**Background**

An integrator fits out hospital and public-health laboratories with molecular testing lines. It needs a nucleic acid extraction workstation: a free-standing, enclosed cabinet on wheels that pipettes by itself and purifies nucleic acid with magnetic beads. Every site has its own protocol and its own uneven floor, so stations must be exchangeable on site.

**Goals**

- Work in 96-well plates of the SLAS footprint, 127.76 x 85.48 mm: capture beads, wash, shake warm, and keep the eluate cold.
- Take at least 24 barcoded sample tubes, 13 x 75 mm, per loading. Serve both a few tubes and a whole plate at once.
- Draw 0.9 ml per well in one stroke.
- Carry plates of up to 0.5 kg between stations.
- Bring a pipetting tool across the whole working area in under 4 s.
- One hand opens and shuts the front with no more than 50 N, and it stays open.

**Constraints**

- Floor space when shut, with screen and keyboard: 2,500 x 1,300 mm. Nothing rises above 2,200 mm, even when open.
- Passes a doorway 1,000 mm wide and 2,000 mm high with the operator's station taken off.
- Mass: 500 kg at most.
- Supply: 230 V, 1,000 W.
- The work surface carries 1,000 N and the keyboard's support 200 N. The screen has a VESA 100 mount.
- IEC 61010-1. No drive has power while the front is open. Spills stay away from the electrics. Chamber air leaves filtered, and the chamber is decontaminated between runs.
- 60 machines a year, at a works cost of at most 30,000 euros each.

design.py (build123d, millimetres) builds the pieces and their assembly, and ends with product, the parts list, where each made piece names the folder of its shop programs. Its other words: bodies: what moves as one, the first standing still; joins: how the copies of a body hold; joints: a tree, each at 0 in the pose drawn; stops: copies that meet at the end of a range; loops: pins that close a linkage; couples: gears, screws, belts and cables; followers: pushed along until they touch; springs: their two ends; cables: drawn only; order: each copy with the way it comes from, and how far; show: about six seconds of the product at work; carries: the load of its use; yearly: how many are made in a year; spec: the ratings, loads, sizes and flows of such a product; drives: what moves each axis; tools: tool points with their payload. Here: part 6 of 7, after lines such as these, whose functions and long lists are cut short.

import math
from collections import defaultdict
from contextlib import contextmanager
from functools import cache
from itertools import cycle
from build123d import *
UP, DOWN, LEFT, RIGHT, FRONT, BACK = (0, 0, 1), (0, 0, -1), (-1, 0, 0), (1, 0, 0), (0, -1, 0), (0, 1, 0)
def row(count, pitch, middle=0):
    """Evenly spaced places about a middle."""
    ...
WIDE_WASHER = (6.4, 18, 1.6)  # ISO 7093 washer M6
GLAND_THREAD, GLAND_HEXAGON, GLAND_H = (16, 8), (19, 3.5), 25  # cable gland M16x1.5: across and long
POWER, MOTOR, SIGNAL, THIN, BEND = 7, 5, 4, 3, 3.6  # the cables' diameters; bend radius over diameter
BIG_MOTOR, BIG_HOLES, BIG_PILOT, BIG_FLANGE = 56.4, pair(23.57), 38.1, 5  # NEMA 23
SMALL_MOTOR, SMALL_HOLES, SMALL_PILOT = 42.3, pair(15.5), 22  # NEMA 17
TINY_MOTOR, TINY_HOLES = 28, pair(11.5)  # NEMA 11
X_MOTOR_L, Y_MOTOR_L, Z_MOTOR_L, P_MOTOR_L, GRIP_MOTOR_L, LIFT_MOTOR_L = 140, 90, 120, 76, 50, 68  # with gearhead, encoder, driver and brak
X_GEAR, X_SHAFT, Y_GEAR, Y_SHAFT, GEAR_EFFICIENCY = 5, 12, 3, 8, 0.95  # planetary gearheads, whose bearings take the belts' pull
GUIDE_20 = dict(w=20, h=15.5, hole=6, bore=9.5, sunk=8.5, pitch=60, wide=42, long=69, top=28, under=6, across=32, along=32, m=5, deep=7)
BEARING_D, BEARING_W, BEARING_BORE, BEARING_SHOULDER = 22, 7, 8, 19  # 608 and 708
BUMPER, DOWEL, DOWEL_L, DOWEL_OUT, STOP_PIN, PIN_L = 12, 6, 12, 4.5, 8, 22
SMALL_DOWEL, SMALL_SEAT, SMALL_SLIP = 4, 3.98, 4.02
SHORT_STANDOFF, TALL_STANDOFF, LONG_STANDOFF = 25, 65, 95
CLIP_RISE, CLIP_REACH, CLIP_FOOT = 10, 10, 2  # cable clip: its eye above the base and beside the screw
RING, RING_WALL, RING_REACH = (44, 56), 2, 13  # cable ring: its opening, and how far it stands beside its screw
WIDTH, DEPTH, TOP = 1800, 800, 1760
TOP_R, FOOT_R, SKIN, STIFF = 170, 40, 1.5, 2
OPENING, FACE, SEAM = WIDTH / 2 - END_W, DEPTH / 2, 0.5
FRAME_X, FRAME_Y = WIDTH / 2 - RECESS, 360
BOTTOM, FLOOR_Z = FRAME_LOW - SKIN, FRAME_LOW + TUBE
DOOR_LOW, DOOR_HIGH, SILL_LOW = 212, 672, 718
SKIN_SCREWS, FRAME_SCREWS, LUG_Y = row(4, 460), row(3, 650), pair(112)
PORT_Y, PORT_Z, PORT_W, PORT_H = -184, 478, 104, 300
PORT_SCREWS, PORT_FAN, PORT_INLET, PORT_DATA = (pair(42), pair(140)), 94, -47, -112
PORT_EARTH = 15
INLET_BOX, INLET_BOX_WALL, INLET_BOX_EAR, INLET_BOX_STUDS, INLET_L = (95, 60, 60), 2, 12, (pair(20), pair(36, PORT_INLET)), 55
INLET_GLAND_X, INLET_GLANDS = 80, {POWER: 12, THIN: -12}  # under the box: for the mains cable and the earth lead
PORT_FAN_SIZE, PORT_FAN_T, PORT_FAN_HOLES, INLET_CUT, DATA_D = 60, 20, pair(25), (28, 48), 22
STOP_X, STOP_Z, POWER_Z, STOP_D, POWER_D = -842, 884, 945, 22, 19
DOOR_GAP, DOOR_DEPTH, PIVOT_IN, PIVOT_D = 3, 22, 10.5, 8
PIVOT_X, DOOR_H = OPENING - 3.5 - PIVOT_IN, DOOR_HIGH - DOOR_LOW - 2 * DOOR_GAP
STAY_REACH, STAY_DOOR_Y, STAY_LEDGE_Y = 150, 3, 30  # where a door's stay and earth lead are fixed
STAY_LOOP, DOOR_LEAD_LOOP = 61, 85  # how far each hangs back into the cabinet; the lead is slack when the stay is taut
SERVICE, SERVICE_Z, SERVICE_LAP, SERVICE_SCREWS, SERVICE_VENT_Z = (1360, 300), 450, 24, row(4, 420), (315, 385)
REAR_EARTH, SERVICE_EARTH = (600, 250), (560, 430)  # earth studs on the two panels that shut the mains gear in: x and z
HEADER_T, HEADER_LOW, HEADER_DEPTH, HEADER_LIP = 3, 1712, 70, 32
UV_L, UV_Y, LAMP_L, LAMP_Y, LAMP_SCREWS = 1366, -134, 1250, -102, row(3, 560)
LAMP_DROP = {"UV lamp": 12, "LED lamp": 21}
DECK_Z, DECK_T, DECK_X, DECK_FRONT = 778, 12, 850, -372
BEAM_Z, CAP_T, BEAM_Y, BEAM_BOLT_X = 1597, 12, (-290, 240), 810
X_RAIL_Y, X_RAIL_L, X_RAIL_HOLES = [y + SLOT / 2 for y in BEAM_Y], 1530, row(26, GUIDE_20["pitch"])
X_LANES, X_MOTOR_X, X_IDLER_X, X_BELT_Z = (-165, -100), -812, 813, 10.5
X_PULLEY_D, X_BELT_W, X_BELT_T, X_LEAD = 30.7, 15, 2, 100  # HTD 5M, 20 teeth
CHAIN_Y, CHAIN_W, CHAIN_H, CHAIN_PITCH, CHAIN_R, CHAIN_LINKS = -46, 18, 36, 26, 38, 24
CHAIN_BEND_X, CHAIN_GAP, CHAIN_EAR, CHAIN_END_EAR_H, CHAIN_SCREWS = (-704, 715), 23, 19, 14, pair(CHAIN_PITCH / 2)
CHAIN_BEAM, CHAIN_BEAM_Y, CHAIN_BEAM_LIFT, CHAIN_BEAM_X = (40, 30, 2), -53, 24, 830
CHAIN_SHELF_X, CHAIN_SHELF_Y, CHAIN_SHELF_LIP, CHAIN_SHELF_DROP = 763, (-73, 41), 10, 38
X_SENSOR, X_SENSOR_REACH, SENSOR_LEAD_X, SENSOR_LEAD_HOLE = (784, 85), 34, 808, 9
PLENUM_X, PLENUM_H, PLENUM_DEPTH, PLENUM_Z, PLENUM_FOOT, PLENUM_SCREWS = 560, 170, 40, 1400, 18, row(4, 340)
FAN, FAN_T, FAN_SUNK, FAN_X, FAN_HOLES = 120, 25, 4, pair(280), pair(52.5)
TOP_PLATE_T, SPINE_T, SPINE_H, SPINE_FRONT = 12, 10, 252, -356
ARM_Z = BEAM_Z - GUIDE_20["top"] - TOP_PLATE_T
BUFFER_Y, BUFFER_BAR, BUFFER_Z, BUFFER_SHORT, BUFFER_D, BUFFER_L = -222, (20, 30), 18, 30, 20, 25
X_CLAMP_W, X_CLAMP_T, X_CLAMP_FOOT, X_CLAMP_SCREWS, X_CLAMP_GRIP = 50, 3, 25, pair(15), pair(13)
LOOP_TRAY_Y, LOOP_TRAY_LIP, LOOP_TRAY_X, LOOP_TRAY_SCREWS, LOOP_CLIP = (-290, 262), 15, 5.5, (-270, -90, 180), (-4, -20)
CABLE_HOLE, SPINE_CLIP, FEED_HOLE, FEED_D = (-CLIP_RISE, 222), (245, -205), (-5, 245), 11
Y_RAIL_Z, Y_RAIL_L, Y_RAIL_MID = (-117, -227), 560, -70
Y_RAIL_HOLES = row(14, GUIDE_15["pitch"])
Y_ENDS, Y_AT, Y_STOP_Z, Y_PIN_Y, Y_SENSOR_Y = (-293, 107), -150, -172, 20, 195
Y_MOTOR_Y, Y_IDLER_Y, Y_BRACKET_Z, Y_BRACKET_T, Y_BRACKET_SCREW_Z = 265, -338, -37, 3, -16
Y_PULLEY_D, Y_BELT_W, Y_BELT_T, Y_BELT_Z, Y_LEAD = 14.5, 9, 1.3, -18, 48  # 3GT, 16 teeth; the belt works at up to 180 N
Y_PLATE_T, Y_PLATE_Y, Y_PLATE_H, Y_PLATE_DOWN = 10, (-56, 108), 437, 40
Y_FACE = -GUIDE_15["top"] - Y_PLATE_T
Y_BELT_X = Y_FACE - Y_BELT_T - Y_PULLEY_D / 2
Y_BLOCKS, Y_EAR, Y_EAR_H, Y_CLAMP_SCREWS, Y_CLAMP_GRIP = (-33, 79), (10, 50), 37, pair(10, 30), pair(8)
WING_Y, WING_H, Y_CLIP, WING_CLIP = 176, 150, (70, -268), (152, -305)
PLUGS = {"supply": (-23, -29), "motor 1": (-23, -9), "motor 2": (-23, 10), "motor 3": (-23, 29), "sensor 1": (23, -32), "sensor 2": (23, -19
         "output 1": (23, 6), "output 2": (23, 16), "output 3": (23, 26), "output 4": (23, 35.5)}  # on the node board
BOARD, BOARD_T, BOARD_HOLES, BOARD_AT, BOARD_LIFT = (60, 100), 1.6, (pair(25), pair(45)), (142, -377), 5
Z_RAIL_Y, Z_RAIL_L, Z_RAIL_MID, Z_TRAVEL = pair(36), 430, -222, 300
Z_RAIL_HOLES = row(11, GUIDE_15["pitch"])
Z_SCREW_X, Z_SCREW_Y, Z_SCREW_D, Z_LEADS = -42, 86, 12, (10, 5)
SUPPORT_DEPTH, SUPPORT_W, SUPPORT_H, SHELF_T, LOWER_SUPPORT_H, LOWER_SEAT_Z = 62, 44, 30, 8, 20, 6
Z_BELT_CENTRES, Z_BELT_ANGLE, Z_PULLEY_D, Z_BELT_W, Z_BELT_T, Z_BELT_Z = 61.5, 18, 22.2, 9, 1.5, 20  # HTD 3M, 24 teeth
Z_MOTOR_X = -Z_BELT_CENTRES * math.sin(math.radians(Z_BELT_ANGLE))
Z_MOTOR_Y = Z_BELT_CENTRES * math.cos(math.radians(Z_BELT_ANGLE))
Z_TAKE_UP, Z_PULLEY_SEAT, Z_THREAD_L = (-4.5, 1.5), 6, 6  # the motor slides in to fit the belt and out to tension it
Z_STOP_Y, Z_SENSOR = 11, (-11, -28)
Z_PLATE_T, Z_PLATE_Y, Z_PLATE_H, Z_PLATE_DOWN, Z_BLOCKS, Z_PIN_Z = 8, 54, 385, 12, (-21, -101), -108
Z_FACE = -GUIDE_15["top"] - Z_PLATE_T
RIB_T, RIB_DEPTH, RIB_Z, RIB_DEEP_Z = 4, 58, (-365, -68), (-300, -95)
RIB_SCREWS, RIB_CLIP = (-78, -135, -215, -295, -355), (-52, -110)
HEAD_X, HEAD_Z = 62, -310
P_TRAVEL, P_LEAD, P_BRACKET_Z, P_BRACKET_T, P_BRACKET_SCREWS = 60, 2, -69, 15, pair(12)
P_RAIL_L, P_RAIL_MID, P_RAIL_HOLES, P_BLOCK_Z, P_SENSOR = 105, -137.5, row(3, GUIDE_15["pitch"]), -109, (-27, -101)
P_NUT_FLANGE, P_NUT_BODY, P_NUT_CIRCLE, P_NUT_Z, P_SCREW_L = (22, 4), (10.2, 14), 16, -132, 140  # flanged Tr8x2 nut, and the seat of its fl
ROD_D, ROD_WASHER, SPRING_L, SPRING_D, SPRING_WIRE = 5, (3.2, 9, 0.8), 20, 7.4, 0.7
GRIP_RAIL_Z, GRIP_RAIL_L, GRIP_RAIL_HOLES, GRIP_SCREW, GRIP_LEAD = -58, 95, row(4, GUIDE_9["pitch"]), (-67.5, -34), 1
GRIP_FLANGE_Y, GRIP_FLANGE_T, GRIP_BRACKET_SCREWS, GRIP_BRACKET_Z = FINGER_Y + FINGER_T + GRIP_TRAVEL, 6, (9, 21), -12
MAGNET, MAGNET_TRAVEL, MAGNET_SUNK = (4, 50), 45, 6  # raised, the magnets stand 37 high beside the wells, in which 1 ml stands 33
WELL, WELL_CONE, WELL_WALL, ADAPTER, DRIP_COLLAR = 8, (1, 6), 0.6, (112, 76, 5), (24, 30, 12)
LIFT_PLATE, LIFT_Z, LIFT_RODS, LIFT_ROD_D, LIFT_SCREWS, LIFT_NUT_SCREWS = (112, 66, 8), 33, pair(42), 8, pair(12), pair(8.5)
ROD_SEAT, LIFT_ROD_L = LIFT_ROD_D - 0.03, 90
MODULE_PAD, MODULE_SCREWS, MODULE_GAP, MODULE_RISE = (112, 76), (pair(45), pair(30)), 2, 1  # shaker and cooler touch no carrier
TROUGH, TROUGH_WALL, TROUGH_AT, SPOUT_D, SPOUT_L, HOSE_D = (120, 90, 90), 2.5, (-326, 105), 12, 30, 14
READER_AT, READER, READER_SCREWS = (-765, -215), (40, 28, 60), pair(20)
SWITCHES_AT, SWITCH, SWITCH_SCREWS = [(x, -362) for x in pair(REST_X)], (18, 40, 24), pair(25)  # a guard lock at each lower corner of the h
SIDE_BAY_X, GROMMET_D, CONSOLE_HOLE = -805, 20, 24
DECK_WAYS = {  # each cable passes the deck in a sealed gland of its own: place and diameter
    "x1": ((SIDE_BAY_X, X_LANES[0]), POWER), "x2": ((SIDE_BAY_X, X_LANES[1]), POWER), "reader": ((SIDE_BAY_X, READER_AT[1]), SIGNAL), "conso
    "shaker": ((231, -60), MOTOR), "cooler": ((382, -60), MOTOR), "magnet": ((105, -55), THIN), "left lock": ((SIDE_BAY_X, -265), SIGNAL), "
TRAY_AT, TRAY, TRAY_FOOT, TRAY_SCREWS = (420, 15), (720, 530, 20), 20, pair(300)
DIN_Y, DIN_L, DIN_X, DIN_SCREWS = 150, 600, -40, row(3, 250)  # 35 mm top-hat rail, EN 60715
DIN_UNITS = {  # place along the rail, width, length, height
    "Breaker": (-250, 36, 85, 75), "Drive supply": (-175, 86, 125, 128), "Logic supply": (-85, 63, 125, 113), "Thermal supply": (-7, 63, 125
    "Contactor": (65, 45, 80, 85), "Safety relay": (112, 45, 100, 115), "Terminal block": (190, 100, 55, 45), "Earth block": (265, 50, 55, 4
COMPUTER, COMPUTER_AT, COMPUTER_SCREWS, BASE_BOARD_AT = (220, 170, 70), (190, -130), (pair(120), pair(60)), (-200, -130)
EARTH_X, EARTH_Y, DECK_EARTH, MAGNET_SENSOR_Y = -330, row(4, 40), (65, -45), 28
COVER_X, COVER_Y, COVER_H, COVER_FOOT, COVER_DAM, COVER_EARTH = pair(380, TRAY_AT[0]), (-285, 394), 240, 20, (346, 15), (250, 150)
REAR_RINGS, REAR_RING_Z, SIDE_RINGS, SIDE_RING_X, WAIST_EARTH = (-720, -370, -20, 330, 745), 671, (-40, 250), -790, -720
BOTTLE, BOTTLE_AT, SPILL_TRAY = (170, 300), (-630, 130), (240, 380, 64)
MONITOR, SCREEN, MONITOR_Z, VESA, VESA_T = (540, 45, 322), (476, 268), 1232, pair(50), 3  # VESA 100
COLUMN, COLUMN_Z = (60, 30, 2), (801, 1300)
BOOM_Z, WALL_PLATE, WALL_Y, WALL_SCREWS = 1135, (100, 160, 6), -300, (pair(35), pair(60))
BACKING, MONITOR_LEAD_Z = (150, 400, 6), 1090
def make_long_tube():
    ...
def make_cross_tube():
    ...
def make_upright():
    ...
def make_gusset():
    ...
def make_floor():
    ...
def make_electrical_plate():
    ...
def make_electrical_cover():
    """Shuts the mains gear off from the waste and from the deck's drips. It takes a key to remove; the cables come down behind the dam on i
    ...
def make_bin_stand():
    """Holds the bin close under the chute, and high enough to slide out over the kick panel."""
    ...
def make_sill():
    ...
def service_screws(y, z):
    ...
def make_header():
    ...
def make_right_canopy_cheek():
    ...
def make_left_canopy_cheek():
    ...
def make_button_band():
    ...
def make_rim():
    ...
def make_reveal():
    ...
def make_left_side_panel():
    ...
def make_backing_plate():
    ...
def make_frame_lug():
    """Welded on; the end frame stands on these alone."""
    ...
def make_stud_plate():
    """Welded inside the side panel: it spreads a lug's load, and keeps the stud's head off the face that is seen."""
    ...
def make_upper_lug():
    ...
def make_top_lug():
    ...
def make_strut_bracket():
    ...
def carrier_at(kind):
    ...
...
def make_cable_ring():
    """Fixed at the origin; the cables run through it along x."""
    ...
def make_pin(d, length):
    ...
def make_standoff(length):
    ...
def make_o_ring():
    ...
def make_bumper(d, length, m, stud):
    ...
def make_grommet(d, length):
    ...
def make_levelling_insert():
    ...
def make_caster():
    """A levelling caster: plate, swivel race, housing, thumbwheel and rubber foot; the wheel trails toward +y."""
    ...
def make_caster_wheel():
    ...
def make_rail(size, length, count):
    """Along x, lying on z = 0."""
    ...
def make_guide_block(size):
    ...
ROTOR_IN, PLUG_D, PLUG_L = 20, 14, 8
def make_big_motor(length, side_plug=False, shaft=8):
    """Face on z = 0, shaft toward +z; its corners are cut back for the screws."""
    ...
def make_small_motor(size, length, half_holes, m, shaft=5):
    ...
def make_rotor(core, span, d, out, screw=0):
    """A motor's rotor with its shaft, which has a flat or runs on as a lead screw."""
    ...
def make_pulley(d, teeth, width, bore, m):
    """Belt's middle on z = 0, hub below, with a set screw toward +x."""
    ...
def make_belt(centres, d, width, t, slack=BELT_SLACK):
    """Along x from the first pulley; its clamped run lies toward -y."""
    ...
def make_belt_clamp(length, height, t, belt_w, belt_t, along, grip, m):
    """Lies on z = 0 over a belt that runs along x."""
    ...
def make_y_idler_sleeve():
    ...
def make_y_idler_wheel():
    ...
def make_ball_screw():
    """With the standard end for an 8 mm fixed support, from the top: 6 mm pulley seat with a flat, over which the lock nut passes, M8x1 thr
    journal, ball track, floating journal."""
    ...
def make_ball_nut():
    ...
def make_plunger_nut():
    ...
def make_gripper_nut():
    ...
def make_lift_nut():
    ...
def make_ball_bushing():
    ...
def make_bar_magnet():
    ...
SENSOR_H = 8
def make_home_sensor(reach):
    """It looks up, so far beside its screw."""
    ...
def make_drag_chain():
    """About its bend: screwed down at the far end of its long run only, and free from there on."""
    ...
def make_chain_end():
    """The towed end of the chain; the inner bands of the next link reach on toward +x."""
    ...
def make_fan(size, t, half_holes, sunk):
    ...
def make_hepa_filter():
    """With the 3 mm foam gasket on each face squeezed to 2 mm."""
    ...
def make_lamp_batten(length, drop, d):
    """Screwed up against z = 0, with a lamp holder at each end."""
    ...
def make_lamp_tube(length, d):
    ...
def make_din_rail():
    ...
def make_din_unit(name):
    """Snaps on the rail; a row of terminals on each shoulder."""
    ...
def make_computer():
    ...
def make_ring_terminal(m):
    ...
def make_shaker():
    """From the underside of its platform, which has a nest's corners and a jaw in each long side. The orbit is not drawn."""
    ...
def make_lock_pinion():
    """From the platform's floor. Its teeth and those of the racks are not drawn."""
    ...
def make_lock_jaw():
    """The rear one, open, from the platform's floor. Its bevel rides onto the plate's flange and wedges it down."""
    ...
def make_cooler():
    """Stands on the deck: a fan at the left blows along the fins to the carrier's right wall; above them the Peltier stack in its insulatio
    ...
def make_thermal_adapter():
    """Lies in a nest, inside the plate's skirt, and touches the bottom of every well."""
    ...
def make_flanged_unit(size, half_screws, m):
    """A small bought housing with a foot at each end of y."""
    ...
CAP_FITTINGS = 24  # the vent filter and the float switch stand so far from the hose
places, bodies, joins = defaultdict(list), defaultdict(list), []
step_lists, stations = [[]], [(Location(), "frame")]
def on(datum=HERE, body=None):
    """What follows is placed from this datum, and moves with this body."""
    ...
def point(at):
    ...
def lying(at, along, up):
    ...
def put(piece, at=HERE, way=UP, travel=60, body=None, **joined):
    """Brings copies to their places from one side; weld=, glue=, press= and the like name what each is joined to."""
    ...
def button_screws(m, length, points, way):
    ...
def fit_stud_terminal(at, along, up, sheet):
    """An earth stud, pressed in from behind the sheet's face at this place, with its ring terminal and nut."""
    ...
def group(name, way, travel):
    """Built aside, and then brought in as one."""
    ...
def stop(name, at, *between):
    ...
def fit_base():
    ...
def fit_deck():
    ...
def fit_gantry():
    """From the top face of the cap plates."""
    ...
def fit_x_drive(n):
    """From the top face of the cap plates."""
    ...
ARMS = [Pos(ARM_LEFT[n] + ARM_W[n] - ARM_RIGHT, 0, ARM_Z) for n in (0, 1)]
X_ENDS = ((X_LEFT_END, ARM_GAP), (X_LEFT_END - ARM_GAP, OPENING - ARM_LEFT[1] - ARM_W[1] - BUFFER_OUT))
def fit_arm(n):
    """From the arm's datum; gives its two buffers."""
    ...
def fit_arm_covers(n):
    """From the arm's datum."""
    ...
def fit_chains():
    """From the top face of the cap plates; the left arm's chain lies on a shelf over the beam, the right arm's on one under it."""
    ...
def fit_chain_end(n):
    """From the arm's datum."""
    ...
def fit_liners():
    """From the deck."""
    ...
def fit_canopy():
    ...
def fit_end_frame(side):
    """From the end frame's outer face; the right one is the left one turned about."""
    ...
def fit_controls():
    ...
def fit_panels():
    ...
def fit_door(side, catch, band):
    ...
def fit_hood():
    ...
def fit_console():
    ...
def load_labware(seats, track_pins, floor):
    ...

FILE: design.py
def fit_all():
    floor = fit_base()
    with on(Pos(0, 0, DECK_Z)):
        seats, track_pins = fit_deck()
    with on(Pos(0, 0, BEAM_Z)):
        fit_gantry()
    buffers = []
    for n in (0, 1):
        with on(ARMS[n], f"x{n + 1}"):
            buffers.append(fit_arm(n))
            fit_arm_covers(n)
    for n in (0, 1):
        stop(f"x{n + 1}", X_ENDS[n][n], buffers[n][n], ("Motor cap plate-1", "Idler cap plate-1")[n])
        stop(f"x{n + 1}", X_ENDS[n][1 - n], buffers[n][1 - n], buffers[1 - n][n])
    with on(Pos(0, 0, BEAM_Z)):
        for n in (0, 1):
            fit_x_drive(n)
        fit_chains()
    for n in (0, 1):
        with on(ARMS[n], f"x{n + 1}"):
            fit_chain_end(n)
    with on(Pos(0, 0, DECK_Z)):
        fit_liners()
    fit_canopy()
    bands = []
    for side in (-1, 1):
        with on(Location((side * WIDTH / 2, 0, 0), (0, 0, 90 + 90 * side))):
            bands.append(fit_end_frame(side)[side > 0])
    fit_controls()
    catches = fit_panels()
    load_labware(seats, track_pins, floor)
    for side, catch, band in zip((-1, 1), catches, bands):
        fit_door(side, catch, band)
    with on(Location((0, FACE, SERVICE_Z), (0, 0, 180))):
        with group("service panel", FRONT, 60):
            fit_stud_terminal((-SERVICE_EARTH[0], 0, SERVICE_EARTH[1] - SERVICE_Z), RIGHT, BACK, put("Service panel"))
        button_screws(3, 6, service_screws(-SKIN, 0), BACK)
    fit_hood()
    fit_console()


fit_all()


# ================================================================ Cables
# 230 V 10 A: inlet with switch, fuse and filter, shut in its box -> sheathed cable -> breaker -> the three supplies, under the electrical cover; no mains goes further.
#   Earth: inlet -> a screw of its own on the electrical plate, and from there to the frame, the deck and the earth block;
#   earth block -> each of the three supplies, the cover, the lower rear panel, the service panel, the connector panel and the waist rail; waist rail -> each door.
# 48 V 10 A, drive supply -> contactor, first pole -> terminal block: X motors 2.1 A each, and through each drag chain the Y motor 0.6 A and the arm's node board,
#   which feeds the Z motor 1.3 A, the plunger motor 0.8 A and, on the right arm, the gripper motor 0.2 A; the magnet lift 0.3 A by the base's node board.
#   Every motor carries its own driver and encoder, and takes 48 V, 24 V and the CAN bus in one cable; the Z motors' drivers release their brakes.
#   The gripper closes to a set current, and its encoder tells whether a plate is held.
# 24 V 10 A, logic supply -> terminal block: computer 1.7 A with monitor 1 A and barcode reader, safety relay with the hood's two locks 0.6 A, node boards and the drivers' logic;
#   by a way fused at 2 A and the safety relay's 6 A contacts, the UV lamp's ballast 1.3 A.
#   Base board: inputs for the X home sensors and the bottle's float switch; outputs for the LED lamp, the two exhaust fans and the base fan.
#   Arm boards: input for the Z home sensor. The Y, plunger and magnet home sensors go to their motors' drivers.
# 24 V 10 A, thermal supply -> contactor, second pole -> terminal block: heated shaker with its plate lock 4.2 A, cooler 2.5 A; each takes its set points by the CAN bus in its cable.
# Stop button -> safety relay, which has the drives ramp down and after 0.3 s drops the contactor, so cutting the 48 V and the heat and setting the brakes.
# Both hood switches -> safety relay: drives and UV lamp get power only while both corners of the hood are shut and locked, and it is unlocked only once they have none.
# Cables of 4 mm and more, and the sensors' leads, are sheathed and have all their cores. In the base they keep to rings on the left and the rear wall.

cables = []


def lead(*corners):
    """A stretch of cable that is tied to the present body."""
    return stations[-1][1], [Vector(*point(corner)) for corner in corners]


def cable(d, *leads, finish="#2a2a2b plastic"):
    """Rounds the corners of each stretch; between stretches the cable hangs free."""
    through = []
    for body, corners in leads:
        legs = [b - a for a, b in zip(corners, corners[1:])]
        marks = [(corners[0], legs[0])]
        for at, before, after in zip(corners[1:], legs, legs[1:]):
            reach = BEND * d * math.tan(math.radians(before.get_angle(after)) / 2)
            marks += [(at - before.normalized() * reach, before), (at + after.normalized() * reach, after)]
        for at, way in marks + [(corners[-1], legs[-1])]:
            if not through or math.dist(through[-1][1], tuple(at)) > 1:
                through.append([body, [round(v, 2) for v in at], [round(v, 4) for v in way.normalized()]])
    cables.append({"d": d, "finish": finish, "through": through})


TRAY_TOP = Pos(*TRAY_AT, FLOOR_Z + STIFF + TRAY[2])
EARTH, LUG_END = "#8fb52a plastic", 12
EARTH_SLACK = 250  # the service panel's lead has a loop so long, and stays on when the panel is stood aside
RISER_Y, OVER_BEAMS, LANE_PITCH = 380, 1654, 8
Z_LOOP_LOW = -360  # the loop to the raised Z carriage hangs lower than this, which is slack for its whole stroke
LANE_Y, LANE_Z = cycle(row(3, LANE_PITCH, FRAME_Y)), cycle(row(5, LANE_PITCH, REAR_RING_Z))
UNDER_COVER = cycle(row(6, LANE_PITCH, FLOOR_Z + COVER_H - 35))


def terminal(unit, k, side):
    """The kth terminal on the front (-1) or rear (1) shoulder of a unit on the rail."""
    x, w, l, h = DIN_UNITS[unit]
    return [tuple((TRAY_TOP * Pos(DIN_X + x + row(w // 10, 8)[k], DIN_Y + side * (l / 2 - 7), h - 12)).position)]


def port(k):
    """The last two corners on the way into a socket of the computer."""
    return [tuple((TRAY_TOP * Pos(COMPUTER_AT[0] + row(6, 30)[k], COMPUTER_AT[1] + COMPUTER[1] / 2 + y, 25)).position) for y in (40, -5)]


def plug(name, out=0):
    """A plug on a node board, from the board's datum."""
    return (*PLUGS[name], BOARD_LIFT + BOARD_T + out)


def base_plug(name):
    return [tuple((TRAY_TOP * Pos(*BASE_BOARD_AT, 0) * Pos(*plug(name))).position)]


def earth(k):
    return [tuple((TRAY_TOP * Pos(EARTH_X + LUG_END, EARTH_Y[k], 1)).position)]


def link(d, start, end, height, **more):
    """An arch between two places on the electrical plate."""
    z = TRAY_TOP.position.Z + height
    cable(d, lead(*start[::-1], (*start[0][:2], z), (*end[0][:2], z), *end), **more)


def to_base(corners, end, z=None):
    """Corners that end running down or up, continued under the deck to the rear wall and along it, then down behind the electrical cover and under it to a place on the plate."""
    (x, y), (x1, y1, _), z, low = corners[-1][:2], end[0], z or next(LANE_Z), next(UNDER_COVER)
    rear = next(LANE_Y)
    if y > FRAME_Y:
        turns = [(x, y, z + 40), (x, rear, z)]
    elif x > 0:
        turns = [(x, y, z)]
    elif x < SIDE_RING_X + RING[0] / 2:
        turns = [(x, y, z), (x, rear, z)]
    else:
        turns = [(x, y, z), (SIDE_RING_X + 14, y + 60, z), (SIDE_RING_X + 14, rear, z)]
    return [*corners[:-1], *turns, (x1, rear, z), (x1, rear, low), (x1, y1, low), *end]


def down_the_corner(x, z=OVER_BEAMS):
    """Over the rear beam, and down behind the rear post."""
    return [(x, RISER_Y, z), (x, RISER_Y)]


def wire_supplies():
    back, x, z = INLET_L - FRAME_X - 2 * SKIN, INLET_GLAND_X - FRAME_X - SKIN, PORT_Z + PORT_INLET
    for d, end, lift, aside, finish in ((POWER, terminal("Breaker", 1, -1), 8, 1, "grey plastic"), (THIN, earth(0), -8, -1, EARTH)):
        y, low = PORT_Y + INLET_GLANDS[d], z - INLET_BOX[2] / 2 - GLAND_H - BEND * d - 2
        drip_loop = [(x, y, low), (x, y + aside * 60, low), (x, y + aside * 60)]
        cable(d, lead(*to_base([(back, y, z + lift), (x, y, z + lift), *drip_loop], end)), finish=finish)
    lug = (1 - FRAME_X - SKIN, PORT_Y - LUG_END, PORT_Z + PORT_EARTH)
    cable(THIN, lead(*to_base([lug, (-790, *lug[1:]), (-790, lug[1])], terminal("Earth block", 0, -1))), finish=EARTH)
    lug = (WAIST_EARTH, STAY_LEDGE_Y + LUG_END - FACE, DOOR_HIGH - 1)
    cable(THIN, lead(*to_base([lug, (lug[0], lug[1] + 25, lug[2])], terminal("Earth block", 1, -1), lug[2])), finish=EARTH)
    lug, (end,) = (COVER_X[0] + SKIN + 1, COVER_EARTH[0] - LUG_END, FLOOR_Z + STIFF + COVER_EARTH[1]), terminal("Earth block", 3, 1)
    cable(THIN, lead(lug, (lug[0] + 20, *lug[1:]), (lug[0] + 40, 260, lug[2]), (end[0], 260, lug[2]), (*end[:2], lug[2]), end), finish=EARTH)
    lug, (end,) = (REAR_EARTH[0] + LUG_END, FACE - SKIN - 1, REAR_EARTH[1]), terminal("Earth block", 4, 1)
    cable(THIN, lead(lug, (lug[0], 300, lug[2]), (end[0], 240, lug[2]), (*end[:2], lug[2]), end), finish=EARTH)
    (x, z), (end,), low = (SERVICE_EARTH[0] - LUG_END, SERVICE_EARTH[1]), terminal("Earth block", 4, -1), FLOOR_Z + COVER_H - 100
    loop = [(x, FACE - 1, z), *[(u, RISER_Y - 3, v) for u, v in ((x, z), (x - EARTH_SLACK, z), (x - EARTH_SLACK, z + 30), (end[0] + 40, z + 30), (end[0] + 40, low))]]
    cable(THIN, lead(*loop, (end[0] + 40, end[1], low), (*end[:2], low), end), finish=EARTH)
    link(THIN, earth(1), terminal("Earth block", 2, -1), 145, finish=EARTH)
    for k, supply in enumerate(("Drive supply", "Logic supply", "Thermal supply")):
        link(MOTOR, terminal("Breaker", 2 - k, 1), terminal(supply, 0, 1), 160 + 10 * k, finish="grey plastic")
        link(THIN, terminal("Earth block", 2 - k, 1), terminal(supply, 2, 1), 190 - 10 * k, finish=EARTH)
    for k, top in ((2, (DECK_EARTH[0] + LUG_END, DECK_EARTH[1], DECK_Z - DECK_T - 1)), (3, (LUG_END, LUG_Y[1], SILL_LOW - 1))):
        cable(THIN, lead(*to_base([top, top[:2]], earth(k))), finish=EARTH)
    link(MOTOR, terminal("Drive supply", 7, -1), terminal("Contactor", 0, -1), 160, finish="red plastic")
    link(MOTOR, terminal("Contactor", 0, 1), terminal("Terminal block", 0, 1), 150, finish="red plastic")
    link(MOTOR, terminal("Logic supply", 5, -1), terminal("Terminal block", 1, -1), 170, finish="blue plastic")
    link(MOTOR, terminal("Thermal supply", 5, -1), terminal("Contactor", 3, -1), 140, finish="blue plastic")
    link(MOTOR, terminal("Contactor", 3, 1), terminal("Terminal block", 0, -1), 145, finish="blue plastic")
    link(SIGNAL, terminal("Contactor", 1, 1), terminal("Safety relay", 1, 1), 135, finish="blue plastic")
    link(SIGNAL, terminal("Safety relay", 3, 1), terminal("Terminal block", 1, 1), 135, finish="blue plastic")
    link(SIGNAL, terminal("Safety relay", 0, 1), terminal("Terminal block", 2, 1), 160, finish="blue plastic")
    link(SIGNAL, terminal("Terminal block", 2, -1), port(0), 100, finish="blue plastic")
    link(SIGNAL, terminal("Terminal block", 3, -1), port(1), 110)
    link(MOTOR, terminal("Terminal block", 4, -1), base_plug("supply"), 190)


def wire_cabinet():
    def through_deck(corners, way, end):
        at, d = DECK_WAYS[way]
        cable(d, lead(*to_base([*corners, (*at, corners[-1][2]), at], end)))

    over_glands = DECK_Z + GLAND_H + BEND * MOTOR + 1
    for n in (0, 1):
        at, (way, d) = (X_MOTOR_X, X_LANES[n], BEAM_Z - CAP_T - X_MOTOR_L - PLUG_L), DECK_WAYS[f"x{n + 1}"]
        cable(d, lead(*to_base([at, (*at[:2], at[2] - 100), (*way, DECK_Z + 150), (*way, DECK_Z + 100), way], terminal("Terminal block", 5 + n, -1))))
    through_deck([(READER_AT[0] - READER[0] / 2, READER_AT[1], over_glands)], "reader", port(2))
    for k, (way, (x, y)) in enumerate(zip(("left lock", "right lock"), SWITCHES_AT)):
        (way_x, way_y), z = DECK_WAYS[way][0], DECK_Z + SWITCH[2] / 2
        through_deck([(x, y + SWITCH[0] / 2, z), (x, way_y, z), (0.4 * x + 0.6 * way_x, way_y, over_glands)], way, terminal("Safety relay", k, -1))
    through_deck([(SHAKER_XY[0], SHAKER_XY[1] + MODULE_PAD[1] / 2, over_glands)], "shaker", terminal("Terminal block", 7, -1))
    x, y = carrier_at("cooled")
    through_deck([(x, y + 40, over_glands)], "cooler", terminal("Terminal block", 9, -1))
    ((x, y), d), z = DECK_WAYS["magnet"], DECK_Z - DECK_T - LIFT_MOTOR_L + 10
    sensor = (x, MAGNET_XY[1] + MAGNET_SENSOR_Y + 5, DECK_Z + 4)
    cable(d, lead(sensor, (x, y - 35, sensor[2]), (x, y - 35, over_glands), (x, y, over_glands), (x, y, z), (x, MAGNET_XY[1] + SMALL_MOTOR / 2, z)))
    cable(MOTOR, lead(*to_base([(*MAGNET_XY, DECK_Z - DECK_T - LIFT_MOTOR_L - PLUG_L), MAGNET_XY], base_plug("motor 1"), REAR_RING_Z - 2 * LANE_PITCH)))
    at = (BOTTLE_AT[0] - CAP_FITTINGS, BOTTLE_AT[1], FLOOR_Z + STIFF + 2 + BOTTLE[1] + 8)
    cable(THIN, lead(*to_base([at, at[:2]], base_plug("sensor 3"))))
    y = 18 - FACE
    cable(SIGNAL, lead(*to_base([(STOP_X, y, STOP_Z - 10.5), (STOP_X, y, STOP_Z - 50), (-797, y, STOP_Z - 120), (-797, y)], terminal("Safety relay", 2, -1))))
    cable(SIGNAL, lead(*to_base([(STOP_X + 9, y, POWER_Z), (-790, y, POWER_Z), (-790, y)], port(3))))
    for d, at, x, end in ((MOTOR, (-FRAME_X - SKIN + 32, PORT_Y, PORT_Z + PORT_DATA), -795, port(4)),
                          (SIGNAL, (-FRAME_X + PORT_FAN_T - SKIN, PORT_Y - 26, PORT_Z + PORT_FAN - 14), -797, base_plug("output 4"))):
        cable(d, lead(*to_base([at, (x - 18, *at[1:]), (x, at[1] + 50, at[2]), (x, at[1] + 50)], end)))
    with on(CONSOLE):
        inside = [point(p) for p in ((0, 20 - MONITOR[1] - VESA_T, MONITOR_LEAD_Z), (0, COLUMN[1] / 2, MONITOR_LEAD_Z), (0, COLUMN[1] / 2, BOOM_Z))]
    through_deck([*inside, (ELBOW.X, WALL_Y, BOOM_Z)], "console", port(5))
    for k, x in enumerate(FAN_X):
        y, z = FRAME_Y + 7.5, DECK_Z + 40 - 10 * k
        cable(SIGNAL, lead(*to_base([(x + 40, RISER_Y, PLENUM_Z - FAN / 2), (x + 40, RISER_Y, PLENUM_Z - 100), (x + 40, y, PLENUM_Z - 200), (x + 40, y, z),
                                   (815 - 6 * k, y, z), (815 - 6 * k, y)], base_plug(f"output {k + 2}"))))
    for side, name in ((-1, "sensor 1"), (1, "sensor 2")):
        x, y, z = side * SENSOR_LEAD_X, X_SENSOR[1], BEAM_Z - CAP_T - SENSOR_H / 2
        cable(THIN, lead(*to_base([(side * (X_SENSOR[0] + 6), y, z), (x, y, z), (x, y, OVER_BEAMS), *down_the_corner(x)], base_plug(name))))
    for length, y, x, end in ((UV_L, UV_Y, -815, terminal("Safety relay", 2, 1)), (LAMP_L, LAMP_Y, -802, base_plug("output 1"))):
        z, low = HEADER_LOW - 10, OVER_BEAMS + 10
        cable(SIGNAL, lead(*to_base([(-length / 2, y, z), (-720, y, z), (-720, y, low), (x, y, low), (x, 100, low), (x, 180, OVER_BEAMS), *down_the_corner(x)], end)))
    for side, door in ((-1, "left door"), (1, "right door")):
        x, inside = side * (PIVOT_X - STAY_REACH), STAY_LEDGE_Y + LUG_END - FACE
        for d, z, up, loop, finish in ((2, DOOR_LOW, 1, STAY_LOOP, "stainless steel"), (THIN, DOOR_HIGH, -1, DOOR_LEAD_LOOP, EARTH)):  # wire stay, 260 long, and earth lead, 305
            start = (x - side * LUG_END, PIVOT_IN + STAY_DOOR_Y - FACE, z + up * (DOOR_GAP + SKIN + 1))
            with on(body=door):
                moving = lead(start, (start[0] - side * 20, start[1] + 20, start[2] + up * 12))
            cable(d, moving, lead((x - side * 75, inside + loop, z + up * 20), (x, inside + loop, z + up * 20), (x, inside, z + up)), finish=finish)
    cable(HOSE_D, lead((*TROUGH_AT, DECK_Z - SPOUT_L), (*TROUGH_AT, 680), (*BOTTLE_AT, 630), (*BOTTLE_AT, FLOOR_Z + BOTTLE[1] + 24)), finish="clear")  # drain hose, pushed on both barbs

def wire_arm(n):
    side, x, y, z, t = 2 * n - 1, f"x{n + 1}", f"y{n + 1}", f"z{n + 1}", TOP_PLATE_T
    carriage = ARMS[n] * Pos(Y_FACE, Y_AT, -Y_PLATE_DOWN)
    slide, board = carriage * Pos(Z_FACE, 0, -Z_PLATE_DOWN), lying((0, *BOARD_AT), BACK, LEFT)

    def on_board(name, out=0):
        return tuple((board * Pos(*plug(name, out))).position)

    def through_chain(k):
        """The two cables of a chain lie one above the other. They come along its shelf from the far end, where the chain never rolls."""
        lift, lane, shelf = 4 - 8 * k, -side * (786 + 9 * k), BEAM_Z + CHAIN_SHELF_Z[n]
        high, bend, back, entry = shelf + CHAIN_H / 2 + lift, CHAIN_BEND_X[n], CHAIN_Y + 2 * CHAIN_R, CHAIN_BEND_X[n] - side * CHAIN_RUN
        beside, lying_z = CHAIN_Y + lift, shelf + POWER / 2 + 0.5
        along = [(entry, CHAIN_Y, high), (entry - side * 20, CHAIN_Y, high), (entry - side * 100, beside, lying_z), (-side * 660, beside, lying_z)]
        corner = [(-side * 740, beside, BEAM_Z + 8), (lane, beside, BEAM_Z + 8), (lane, -6, BEAM_Z + 8), (lane, 60, OVER_BEAMS)] if n else [(lane, beside, lying_z), (lane, 100, OVER_BEAMS)]
        way = to_base([*along, *corner, *down_the_corner(lane)], terminal("Terminal block", 3 + 3 * n + k, 1))[::-1]
        reach = CHAIN_R * math.tan(math.radians(22.5))
        way += [(bend + side * u, CHAIN_Y + v, high) for u, v in ((reach, 0), (CHAIN_R, CHAIN_R - reach), (CHAIN_R, CHAIN_R + reach), (reach, 2 * CHAIN_R), (0, 2 * CHAIN_R))]
        high, hole, towed = high - ARM_Z, (CABLE_HOLE[0], CABLE_HOLE[1] - 3.5 + 7 * k), chain_end(n)[0]
        out = towed - side * (CHAIN_PITCH + BEND * POWER + 2)
        turn = [(out, back, high), (out, 70, high), (out, 160 - 9 * k, t + 21), (hole[0], 160 - 9 * k, t + 21)] if n else \
               [(out, back, high), (out, 80, high), (hole[0], 165, t + 21)]
        return lead(*way), [(towed + side * CHAIN_PITCH, back, high), *turn, (*hole, t + 21)], hole

    fixed, moving, hole = through_chain(0)
    floor, top = LOOP_TRAY_Z + CLIP_RISE, Y_CLIP[1] - Y_PLATE_DOWN
    radius, clip_y = (top - floor) / 2, LOOP_CLIP[1] - CLIP_REACH
    bend_y = Y_ENDS[0] + Y_CLIP[0] - 2 * CLIP_REACH + (Y_AT - Y_ENDS[0]) / 2  # the loop's bend rolls half as far as the carriage
    with on(ARMS[n], x):
        clip_z, feed_x = SPINE_CLIP[1] + CLIP_REACH, FEED_HOLE[0]
        moving = lead(*moving, (*hole, -135), (hole[0], SPINE_CLIP[0], clip_z + 18), (hole[0], SPINE_CLIP[0], clip_z - 25), (*FEED_HOLE, -SPINE_H + 5), (*FEED_HOLE, floor),
                      (LOOP_CLIP[0], clip_y + 20, floor), (feed_x, bend_y - radius, floor), (feed_x, bend_y - radius, floor + radius))
    with on(carriage, y):
        _, plug_y, plug_z = on_board("supply")
        behind = Y_PLATE_T + CLIP_RISE
        cable(POWER, fixed, moving, lead((behind, Y_CLIP[0] - 2 * CLIP_REACH, Y_CLIP[1]), (behind, plug_y + 8, Y_CLIP[1]), (-46, plug_y + 8, Y_CLIP[1]),
                                         (-46, plug_y, plug_z), on_board("supply")))
    fixed, moving, hole = through_chain(1)
    with on(ARMS[n], x):
        motor_end = Y_BRACKET_Z - Y_MOTOR_L
        cable(MOTOR, fixed, lead(*moving, (*hole, motor_end - 45), (Y_BELT_X, Y_MOTOR_Y, motor_end - 45), (Y_BELT_X, Y_MOTOR_Y, motor_end - PLUG_L)))
        cable(THIN, lead((-3, Y_SENSOR_Y + 14, Y_STOP_Z), (-3, Y_MOTOR_Y + 14, Y_STOP_Z), (-3, Y_MOTOR_Y + 14, motor_end + 12),
                         (Y_BELT_X + SMALL_MOTOR / 2 - 2, Y_MOTOR_Y + 14, motor_end + 12)))
    with on(carriage, y):
        motor = (Z_SCREW_X + Z_MOTOR_X, Z_SCREW_Y + Z_MOTOR_Y)
        cable(MOTOR, lead(on_board("motor 1"), (motor[0], *on_board("motor 1")[1:]), (*motor, -220), (*motor, -SHELF_T - Z_MOTOR_L - PLUG_L)))
        _, plug_y, plug_z = on_board("sensor 1")
        cable(THIN, lead((-5, Z_SENSOR[0], Z_SENSOR[1] + 14), (-5, Z_SENSOR[0], 5), (-5, 121, 5), (-5, 121, -200),
                         (-30, plug_y, -290), (-30, plug_y, plug_z), on_board("sensor 1")))
        ends = []
        for name, aside, near, y_up, z_over in (("motor 2", 2.5, -32, 136, -250), ("motor 3", -2.5, -45, 142, -240)):
            x_clip = aside - TALL_STANDOFF - CLIP_RISE
            ends.append(lead((x_clip, WING_CLIP[0], Z_LOOP_LOW), (x_clip, WING_CLIP[0], z_over), (near, y_up, z_over), (near, y_up, -340), (near, *on_board(name)[1:]), on_board(name)))
    with on(slide, z):
        plug_z = P_BRACKET_Z + P_MOTOR_L - 10
        clip_y, clip_end = Z_PLATE_Y + RIB_T + CLIP_RISE, RIB_CLIP[1] - 15
        cable(MOTOR, lead((-HEAD_X, BIG_MOTOR / 2 + PLUG_L, plug_z), (-HEAD_X, clip_y, plug_z), (RIB_CLIP[0] - 2.3, clip_y, -70), (RIB_CLIP[0] - 2.3, clip_y, clip_end)), ends[0])
        cable(THIN, lead((-4, P_SENSOR[0] - 5, P_SENSOR[1] + 8), (-4, -46, P_SENSOR[1] + 8), (-4, -46, plug_z), (-HEAD_X, -46, plug_z), (-HEAD_X, -BIG_MOTOR / 2, plug_z)))
        if n:
            at = (GRIP_SCREW[0] - HEAD_X, GRIP_FLANGE_Y + GRIP_FLANGE_T + GRIP_MOTOR_L + PLUG_L, HEAD_Z + GRIP_SCREW[1])
            cable(SIGNAL, lead(at, (at[0], at[1] + 20, at[2]), (at[0], at[1] + 20, -45),
                               (RIB_CLIP[0] + 2.7, clip_y, -45), (RIB_CLIP[0] + 2.7, clip_y, clip_end)), ends[1])


wire_supplies()
wire_cabinet()
for arm in (0, 1):
    wire_arm(arm)


if __name__ == "__main__":
    assembly = Compound(children=[
        *[at * make_long_tube() for at in places["Long tube"]],  # Long tube
        *[at * make_cross_tube() for at in places["Cross tube"]],  # Cross tube
        *[at * make_gusset() for at in places["Gusset"]],  # Gusset
        *[at * make_upright() for at in places["Upright"]],  # Upright
        *[at * make_rivet_nut(5) for at in places["Rivet nut M5"]],  # Rivet nut M5
        *[at * make_rivet_nut(6) for at in places["Rivet nut M6"]],  # Rivet nut M6
        *[at * make_ring_terminal(6) for at in places["Earth lug M6"]],  # Earth lug M6
        *[at * make_caster() for at in places["Caster"]],  # Caster
        *[at * make_caster_wheel() for at in places["Caster wheel"]],  # Caster wheel
        *[at * make_floor() for at in places["Floor"]],  # Floor
        *[at * make_clinch_nut(4) for at in places["Clinch nut M4"]],  # Clinch nut M4
        *[at * make_electrical_plate() for at in places["Electrical plate"]],  # Electrical plate
        *[at * make_clinch_nut(3) for at in places["Clinch nut M3"]],  # Clinch nut M3
        *[at * make_clinch_nut(5) for at in places["Clinch nut M5"]],  # Clinch nut M5
        *[at * make_clinch_nut(3) for at in places["Hard clinch nut M3"]],  # Hard clinch nut M3
        *[at * make_clinch_nut(4) for at in places["Hard clinch nut M4"]],  # Hard clinch nut M4
        *[at * make_din_rail() for at in places["DIN rail"]],  # DIN rail
        *[at * make_din_unit("Breaker") for at in places["Breaker"]],  # Breaker
        *[at * make_din_unit("Drive supply") for at in places["Drive supply"]],  # Drive supply
        *[at * make_din_unit("Logic supply") for at in places["Logic supply"]],  # Logic supply
        *[at * make_din_unit("Thermal supply") for at in places["Thermal supply"]],  # Thermal supply
        *[at * make_din_unit("Contactor") for at in places["Contactor"]],  # Contactor
        *[at * make_din_unit("Safety relay") for at in places["Safety relay"]],  # Safety relay
        *[at * make_din_unit("Terminal block") for at in places["Terminal block"]],  # Terminal block
        *[at * make_din_unit("Earth block") for at in places["Earth block"]],  # Earth block
        *[at * make_computer() for at in places["Computer"]],  # Computer
        *[at * make_ring(3.2, 6, BOARD_LIFT) for at in places["Board spacer"]],  # Board spacer
        *[at * make_node_board() for at in places["Node board"]],  # Node board
        *[at * make_ring_terminal(5) for at in places["Earth lug M5"]],  # Earth lug M5
        *[at * make_electrical_cover() for at in places["Electrical cover"]],  # Electrical cover
        *[at * make_bin_stand() for at in places["Bin stand"]],  # Bin stand
        *[at * make_deck() for at in places["Deck"]],  # Deck
        *[at * make_levelling_insert() for at in places["Levelling insert"]],  # Levelling insert
        *[at * make_grommet(GROMMET_D, DECK_T) for at in places["Grommet"]],  # Grommet
        *[at * make_gland(POWER) for at in places["Gland 7"]],  # Gland 7
        *[at * make_gland(MOTOR) for at in places["Gland 5"]],  # Gland 5
        *[at * make_gland(SIGNAL) for at in places["Gland 4"]],  # Gland 4
        *[at * make_gland(THIN) for at in places["Gland 3"]],  # Gland 3
        *[at * make_front_post() for at in places["Front post"]],  # Front post
        *[at * make_rear_post() for at in places["Rear post"]],  # Rear post
        *[at * make_small_motor(SMALL_MOTOR, LIFT_MOTOR_L, SMALL_HOLES[1], 3) for at in places["Lift motor"]],  # Lift motor
        *[at * make_rotor(SMALL_MOTOR / 2, (18 - LIFT_MOTOR_L, -8), 5, DECK_T + LIFT_Z + MAGNET_TRAVEL + 2, 8) for at in places["Lift screw"]],  # Lift screw
        *[at * make_ring(*DRIP_COLLAR) for at in places["Drip collar"]],  # Drip collar
        *[at * make_lift_nut() for at in places["Lift nut"]],  # Lift nut
        *[at * make_ball_bushing() for at in places["Ball bushing"]],  # Ball bushing
        *[at * make_home_sensor(9) for at in places["Home sensor"]],  # Home sensor
        *[at * make_magnet_plate() for at in places["Magnet plate"]],  # Magnet plate
        *[at * make_pin(LIFT_ROD_D, LIFT_ROD_L) for at in places["Guide rod"]],  # Guide rod
        *[at * make_bar_magnet() for at in places["Bar magnet"]],  # Bar magnet
        *[at * make_shaker() for at in places["Heated shaker"]],  # Heated shaker
        *[at * make_lock_pinion() for at in places["Lock pinion"]],  # Lock pinion
        *[at * make_lock_jaw() for at in places["Lock jaw"]],  # Lock jaw
        *[at * make_plate_carrier() for at in places["Plate carrier"]],  # Plate carrier
        *[at * make_plate_carrier_grip() for at in places["Plate carrier grip"]],  # Plate carrier grip
        *[at * make_nest() for at in places["Nest"]],  # Nest
        *[at * make_magnet_nest() for at in places["Magnet nest"]],  # Magnet nest
        *[at * make_cooled_carrier() for at in places["Cooled carrier"]],  # Cooled carrier
        *[at * make_cooled_carrier_grip() for at in places["Cooled carrier grip"]],  # Cooled carrier grip
        *[at * make_cooler() for at in places["Cooler"]],  # Cooler
        *[at * make_thermal_adapter() for at in places["Thermal adapter"]],  # Thermal adapter
        *[at * make_reagent_carrier() for at in places["Reagent carrier"]],  # Reagent carrier
        *[at * make_reagent_carrier_grip() for at in places["Reagent carrier grip"]],  # Reagent carrier grip
        *[at * make_tip_stand() for at in places["Tip stand"]],  # Tip stand
        *[at * make_tip_chute() for at in places["Tip chute"]],  # Tip chute
        *[at * make_chute_flange() for at in places["Chute flange"]],  # Chute flange
        *[at * make_waste_trough() for at in places["Waste trough"]],  # Waste trough
        *[at * make_sample_track() for at in places["Sample track"]],  # Sample track
        *[at * make_sample_rack() for at in places["Sample rack"]],  # Sample rack
        *[at * make_flanged_unit(READER, READER_SCREWS[1], 4) for at in places["Barcode reader"]],  # Barcode reader
        *[at * make_motor_cap_plate() for at in places["Motor cap plate"]],  # Motor cap plate
        *[at * make_idler_cap_plate() for at in places["Idler cap plate"]],  # Idler cap plate
        *[at * make_strut_bracket() for at in places["Strut bracket"]],  # Strut bracket
        *[at * make_home_sensor(X_SENSOR_REACH) for at in places["Long home sensor"]],  # Long home sensor
        *[at * make_grommet(SENSOR_LEAD_HOLE, CAP_T) for at in places["Small grommet"]],  # Small grommet
        *[at * make_x_beam() for at in places["X beam"]],  # X beam
        *[at * make_nut_bar() for at in places["Nut bar"]],  # Nut bar
        *[at * make_rail(20, X_RAIL_L, len(X_RAIL_HOLES)) for at in places["X rail"]],  # X rail
        *[at * make_pin(GUIDE_20["bore"], 3) for at in places["Rail cap"]],  # Rail cap
        *[at * make_guide_block(20) for at in places["X block"]],  # X block
        *[at * make_ring(8.4, 16, 1.6) for at in places["Washer M8"]],  # Washer M8
        *[at * make_left_top_plate() for at in places["Left top plate"]],  # Left top plate
        *[at * make_left_buffer_bar() for at in places["Left buffer bar"]],  # Left buffer bar
        *[at * make_bumper(BUFFER_D, BUFFER_L, 6, 10) for at in places["Bumper"]],  # Bumper
        *[at * make_x_belt_bracket() for at in places["X belt bracket"]],  # X belt bracket
        *[at * make_standoff(TALL_STANDOFF) for at in places["Tall standoff"]],  # Tall standoff
        *[at * make_standoff(LONG_STANDOFF) for at in places["Long standoff"]],  # Long standoff
        *[at * make_chain_end() for at in places["Chain end"]],  # Chain end
        *[at * make_spine() for at in places["Spine"]],  # Spine
        *[at * make_spine_bar() for at in places["Spine bar"]],  # Spine bar
        *[at * make_loop_tray() for at in places["Loop tray"]],  # Loop tray
        *[at * make_front_arm_gusset() for at in places["Front arm gusset"]],  # Front arm gusset
        *[at * make_rear_arm_gusset() for at in places["Rear arm gusset"]],  # Rear arm gusset
        *[at * make_rail(15, Y_RAIL_L, len(Y_RAIL_HOLES)) for at in places["Y rail"]],  # Y rail
        *[at * make_guide_block(15) for at in places["Guide block"]],  # Guide block
        *[at * make_bumper(BUMPER, BUMPER, 6, 9) for at in places["Stop post"]],  # Stop post
        *[at * make_cable_clip() for at in places["Cable clip"]],  # Cable clip
        *[at * make_cable_ring() for at in places["Cable ring"]],  # Cable ring
        *[at * make_y_motor_bracket() for at in places["Y motor bracket"]],  # Y motor bracket
        *[at * make_y_idler_bracket() for at in places["Y idler bracket"]],  # Y idler bracket
        *[at * make_small_motor(SMALL_MOTOR, Y_MOTOR_L, SMALL_HOLES[1], 3, Y_SHAFT) for at in places["Y motor"]],  # Y motor
        *[at * make_rotor(SMALL_MOTOR / 2, (18 - Y_MOTOR_L, -8), Y_SHAFT, 25) for at in places["Y motor rotor"]],  # Y motor rotor
        *[at * make_pulley(Y_PULLEY_D, 16, Y_BELT_W, Y_SHAFT, 3) for at in places["Y pulley"]],  # Y pulley
        *[at * make_y_idler_sleeve() for at in places["Y idler sleeve"]],  # Y idler sleeve
        *[at * make_y_idler_wheel() for at in places["Y idler"]],  # Y idler
        *[at * make_y_plate() for at in places["Y plate"]],  # Y plate
        *[at * make_pin(STOP_PIN, PIN_L) for at in places["Stop pin"]],  # Stop pin
        *[at * make_belt(Y_MOTOR_Y - Y_IDLER_Y, Y_PULLEY_D, Y_BELT_W, Y_BELT_T) for at in places["Y belt"]],  # Y belt
        *[at * make_belt_clamp(30, 23, 3, Y_BELT_W, Y_BELT_T, 10, Y_CLAMP_GRIP[1], 3) for at in places["Y belt clamp"]],  # Y belt clamp
        *[at * make_rail(15, Z_RAIL_L, len(Z_RAIL_HOLES)) for at in places["Z rail"]],  # Z rail
        *[at * make_z_plate() for at in places["Z plate"]],  # Z plate
        *[at * make_pin(DOWEL, DOWEL_L) for at in places["Dowel"]],  # Dowel
        *[at * make_pin(SMALL_DOWEL, 12) for at in places["Dowel 4x12"]],  # Dowel 4x12
        *[at * make_pin(SMALL_DOWEL, 30) for at in places["Dowel 4x30"]],  # Dowel 4x30
        *[at * make_pin(SMALL_DOWEL, 40) for at in places["Dowel 4x40"]],  # Dowel 4x40
        *[at * make_rail(15, P_RAIL_L, len(P_RAIL_HOLES)) for at in places["Plunger rail"]],  # Plunger rail
        *[at * make_8_channel_block() for at in places["8 channel block"]],  # 8 channel block
        *[at * make_tip_cone() for at in places["Tip cone"]],  # Tip cone
        *[at * make_o_ring() for at in places["O-ring"]],  # O-ring
        *[at * make_8_channel_seal_plate() for at in places["8 channel seal plate"]],  # 8 channel seal plate
        *[at * make_ejector_spring() for at in places["Ejector spring"]],  # Ejector spring
        *[at * make_push_rod() for at in places["Push rod"]],  # Push rod
        *[at * make_ring(*ROD_WASHER) for at in places["Washer M3"]],  # Washer M3
        *[at * make_8_channel_ejector() for at in places["8 channel ejector"]],  # 8 channel ejector
        *[at * make_plunger_slide() for at in places["Plunger slide"]],  # Plunger slide
        *[at * make_8_channel_push_plate() for at in places["8 channel push plate"]],  # 8 channel push plate
        *[at * make_8_channel_piston_plate() for at in places["8 channel piston plate"]],  # 8 channel piston plate
        *[at * make_piston() for at in places["Piston"]],  # Piston
        *[at * make_plunger_bracket() for at in places["Plunger bracket"]],  # Plunger bracket
        *[at * make_big_motor(P_MOTOR_L, True) for at in places["Plunger motor"]],  # Plunger motor
        *[at * make_rotor(32, (30 - P_MOTOR_L, -10), 8, P_SCREW_L, 8) for at in places["Plunger screw"]],  # Plunger screw
        *[at * make_plunger_nut() for at in places["Plunger nut"]],  # Plunger nut
        *[at * make_z_rib() for at in places["Z rib"]],  # Z rib
        *[at * make_ball_screw() for at in places["Fast ball screw"]],  # Fast ball screw
        *[at * make_ball_nut() for at in places["Fast ball nut"]],  # Fast ball nut
        *[at * make_nut_housing() for at in places["Nut housing"]],  # Nut housing
        *[at * make_upper_support() for at in places["Upper support"]],  # Upper support
        *[at * make_ring(13.1, BEARING_D, 2 * BEARING_W) for at in places["Fixed bearing outer ring"]],  # Fixed bearing outer ring
        *[at * make_ring(BEARING_BORE, 13, 2 * BEARING_W) for at in places["Fixed bearing inner ring"]],  # Fixed bearing inner ring
        *[at * make_nut(8, 13, 5) for at in places["Bearing nut"]],  # Bearing nut
        *[at * make_bearing_retainer() for at in places["Bearing retainer"]],  # Bearing retainer
        *[at * make_pulley(Z_PULLEY_D, 24, Z_BELT_W, 8, 4) for at in places["Z pulley"]],  # Z pulley
        *[at * make_pulley(Z_PULLEY_D, 24, Z_BELT_W, Z_PULLEY_SEAT, 4) for at in places["Ball screw pulley"]],  # Ball screw pulley
        *[at * make_ring(13.1, BEARING_D, BEARING_W) for at in places["Bearing outer ring"]],  # Bearing outer ring
        *[at * make_ring(BEARING_BORE, 12.5, BEARING_W) for at in places["Bearing inner ring"]],  # Bearing inner ring
        *[at * make_lower_support() for at in places["Lower support"]],  # Lower support
        *[at * make_big_motor(Z_MOTOR_L) for at in places["Z motor"]],  # Z motor
        *[at * make_rotor(32, (30 - Z_MOTOR_L, -10), 8, 30) for at in places["Z motor rotor"]],  # Z motor rotor
        *[at * make_belt(Z_BELT_CENTRES, Z_PULLEY_D, Z_BELT_W, Z_BELT_T, 0) for at in places["Z belt"]],  # Z belt
        *[at * make_ring(5.3, 10, 1) for at in places["Washer M5"]],  # Washer M5
        *[at * make_lock_nut(5) for at in places["Lock nut M5"]],  # Lock nut M5
        *[at * make_screw_guard() for at in places["Screw guard"]],  # Screw guard
        *[at * make_pin(DOWEL, PIN_L) for at in places["Long dowel"]],  # Long dowel
        *[at * make_left_arm_cover() for at in places["Left arm cover"]],  # Left arm cover
        *[at * make_spine_cover() for at in places["Spine cover"]],  # Spine cover
        *[at * make_left_arm_cap() for at in places["Left arm cap"]],  # Left arm cap
        *[at * make_left_arm_face() for at in places["Left arm face"]],  # Left arm face
        *[at * make_left_arm_trim() for at in places["Left arm trim"]],  # Left arm trim
        *[at * make_left_arm_panel() for at in places["Left arm panel"]],  # Left arm panel
        *[at * make_right_top_plate() for at in places["Right top plate"]],  # Right top plate
        *[at * make_right_buffer_bar() for at in places["Right buffer bar"]],  # Right buffer bar
        *[at * make_standoff(SHORT_STANDOFF) for at in places["Short standoff"]],  # Short standoff
        *[at * make_96_channel_block() for at in places["96 channel block"]],  # 96 channel block
        *[at * make_96_channel_seal_plate() for at in places["96 channel seal plate"]],  # 96 channel seal plate
        *[at * make_96_channel_ejector() for at in places["96 channel ejector"]],  # 96 channel ejector
        *[at * make_rail(9, GRIP_RAIL_L, len(GRIP_RAIL_HOLES)) for at in places["Gripper rail"]],  # Gripper rail
        *[at * make_guide_block(9) for at in places["Gripper block"]],  # Gripper block
        *[at * make_gripper_bracket() for at in places["Gripper bracket"]],  # Gripper bracket
        *[at * make_small_motor(TINY_MOTOR, GRIP_MOTOR_L, TINY_HOLES[1], 2.5) for at in places["Gripper motor"]],  # Gripper motor
        *[at * make_rotor(TINY_MOTOR / 2, (18 - GRIP_MOTOR_L, -8), 5, 102, 5) for at in places["Gripper screw"]],  # Gripper screw
        *[at * make_gripper_nut() for at in places["Gripper nut"]],  # Gripper nut
        *[at * make_rear_finger() for at in places["Rear finger"]],  # Rear finger
        *[at * make_finger_pad() for at in places["Finger pad"]],  # Finger pad
        *[at * make_front_finger() for at in places["Front finger"]],  # Front finger
        *[at * make_96_channel_push_plate() for at in places["96 channel push plate"]],  # 96 channel push plate
        *[at * make_96_channel_piston_plate() for at in places["96 channel piston plate"]],  # 96 channel piston plate
        *[at * make_ball_screw() for at in places["Slow ball screw"]],  # Slow ball screw
        *[at * make_ball_nut() for at in places["Slow ball nut"]],  # Slow ball nut
        *[at * make_right_arm_cover() for at in places["Right arm cover"]],  # Right arm cover
        *[at * make_right_arm_cap() for at in places["Right arm cap"]],  # Right arm cap
        *[at * make_right_arm_face() for at in places["Right arm face"]],  # Right arm face
        *[at * make_right_arm_trim() for at in places["Right arm trim"]],  # Right arm trim
        *[at * make_right_arm_panel() for at in places["Right arm panel"]],  # Right arm panel
        *[at * make_big_motor(X_MOTOR_L, shaft=X_SHAFT) for at in places["X motor"]],  # X motor
        *[at * make_rotor(32, (30 - X_MOTOR_L, -10), X_SHAFT, 30) for at in places["X motor rotor"]],  # X motor rotor
        *[at * make_pulley(X_PULLEY_D, 20, X_BELT_W, X_SHAFT, 4) for at in places["X pulley"]],  # X pulley
        *[at * make_idler_spacer() for at in places["Idler spacer"]],  # Idler spacer
        *[at * make_x_idler() for at in places["X idler"]],  # X idler
        *[at * make_lock_nut(8) for at in places["Lock nut M8"]],  # Lock nut M8
        *[at * make_belt(X_IDLER_X - X_MOTOR_X, X_PULLEY_D, X_BELT_W, X_BELT_T) for at in places["X belt"]],  # X belt
        *[at * make_belt_clamp(X_CLAMP_W, 36, 5, X_BELT_W, X_BELT_T, X_CLAMP_SCREWS[1], X_CLAMP_GRIP[1], 4) for at in places["X belt clamp"]],  # X belt clamp

        *[at * make_ring(6.6, 16, CHAIN_BEAM_LIFT) for at in places["Beam spacer"]],  # Beam spacer
        *[at * make_chain_beam() for at in places["Chain beam"]],  # Chain beam
        *[at * make_chain_shelf() for at in places["Chain shelf"]],  # Chain shelf
        *[at * make_ring(4.3, 12, CHAIN_SHELF_DROP) for at in places["Shelf spacer"]],  # Shelf spacer
        *[at * make_rivet_nut(4) for at in places["Rivet nut M4"]],  # Rivet nut M4
        *[at * make_drag_chain() for at in places["Drag chain"]],  # Drag chain
        *[at * make_left_side_liner() for at in places["Left side liner"]],  # Left side liner
        *[at * make_right_side_liner() for at in places["Right side liner"]],  # Right side liner
        *[at * make_rear_liner() for at in places["Rear liner"]],  # Rear liner
        *[at * make_clinch_stud(3, 8) for at in places["Clinch stud M3x8"]],  # Clinch stud M3x8
        *[at * make_hepa_filter() for at in places["HEPA filter"]],  # HEPA filter
        *[at * make_plenum() for at in places["Plenum"]],  # Plenum
        *[at * make_lock_nut(3) for at in places["Lock nut M3"]],  # Lock nut M3
        *[at * make_fan(FAN, FAN_T, FAN_HOLES[1], FAN_SUNK) for at in places["Exhaust fan"]],  # Exhaust fan
        *[at * make_sill() for at in places["Sill"]],  # Sill
        *[at * make_flanged_unit(SWITCH, SWITCH_SCREWS[1], 3) for at in places["Hood switch"]],  # Hood switch
        *[at * make_header() for at in places["Header"]],  # Header
        *[at * make_left_canopy_cheek() for at in places["Left canopy cheek"]],  # Left canopy cheek
        *[at * make_right_canopy_cheek() for at in places["Right canopy cheek"]],  # Right canopy cheek
        *[at * make_lamp_batten(UV_L, LAMP_DROP["UV lamp"], 16) for at in places["UV lamp batten"]],  # UV lamp batten
        *[at * make_lamp_tube(UV_L, 14) for at in places["UV lamp tube"]],  # UV lamp tube
        *[at * make_lamp_batten(LAMP_L, LAMP_DROP["LED lamp"], 26) for at in places["LED lamp batten"]],  # LED lamp batten
        *[at * make_lamp_tube(LAMP_L, 26) for at in places["LED lamp tube"]],  # LED lamp tube
        *[at * make_left_side_panel() for at in places["Left side panel"]],  # Left side panel
        *[at * make_frame_lug() for at in places["Frame lug"]],  # Frame lug
        *[at * make_upper_lug() for at in places["Upper lug"]],  # Upper lug
        *[at * make_top_lug() for at in places["Top lug"]],  # Top lug
        *[at * make_stud_plate() for at in places["Stud plate"]],  # Stud plate
        *[at * make_clinch_stud(6, 16) for at in places["Clinch stud M6x16"]],  # Clinch stud M6x16
        *[at * make_ring(*WIDE_WASHER) for at in places["Wide washer"]],  # Wide washer
        *[at * make_lock_nut(6) for at in places["Lock nut M6"]],  # Lock nut M6
        *[at * make_backing_plate() for at in places["Backing plate"]],  # Backing plate
        *[at * make_reveal() for at in places["Reveal"]],  # Reveal
        *[at * make_rim() for at in places["Rim"]],  # Rim
        *[at * make_button_band() for at in places["Button band"]],  # Button band
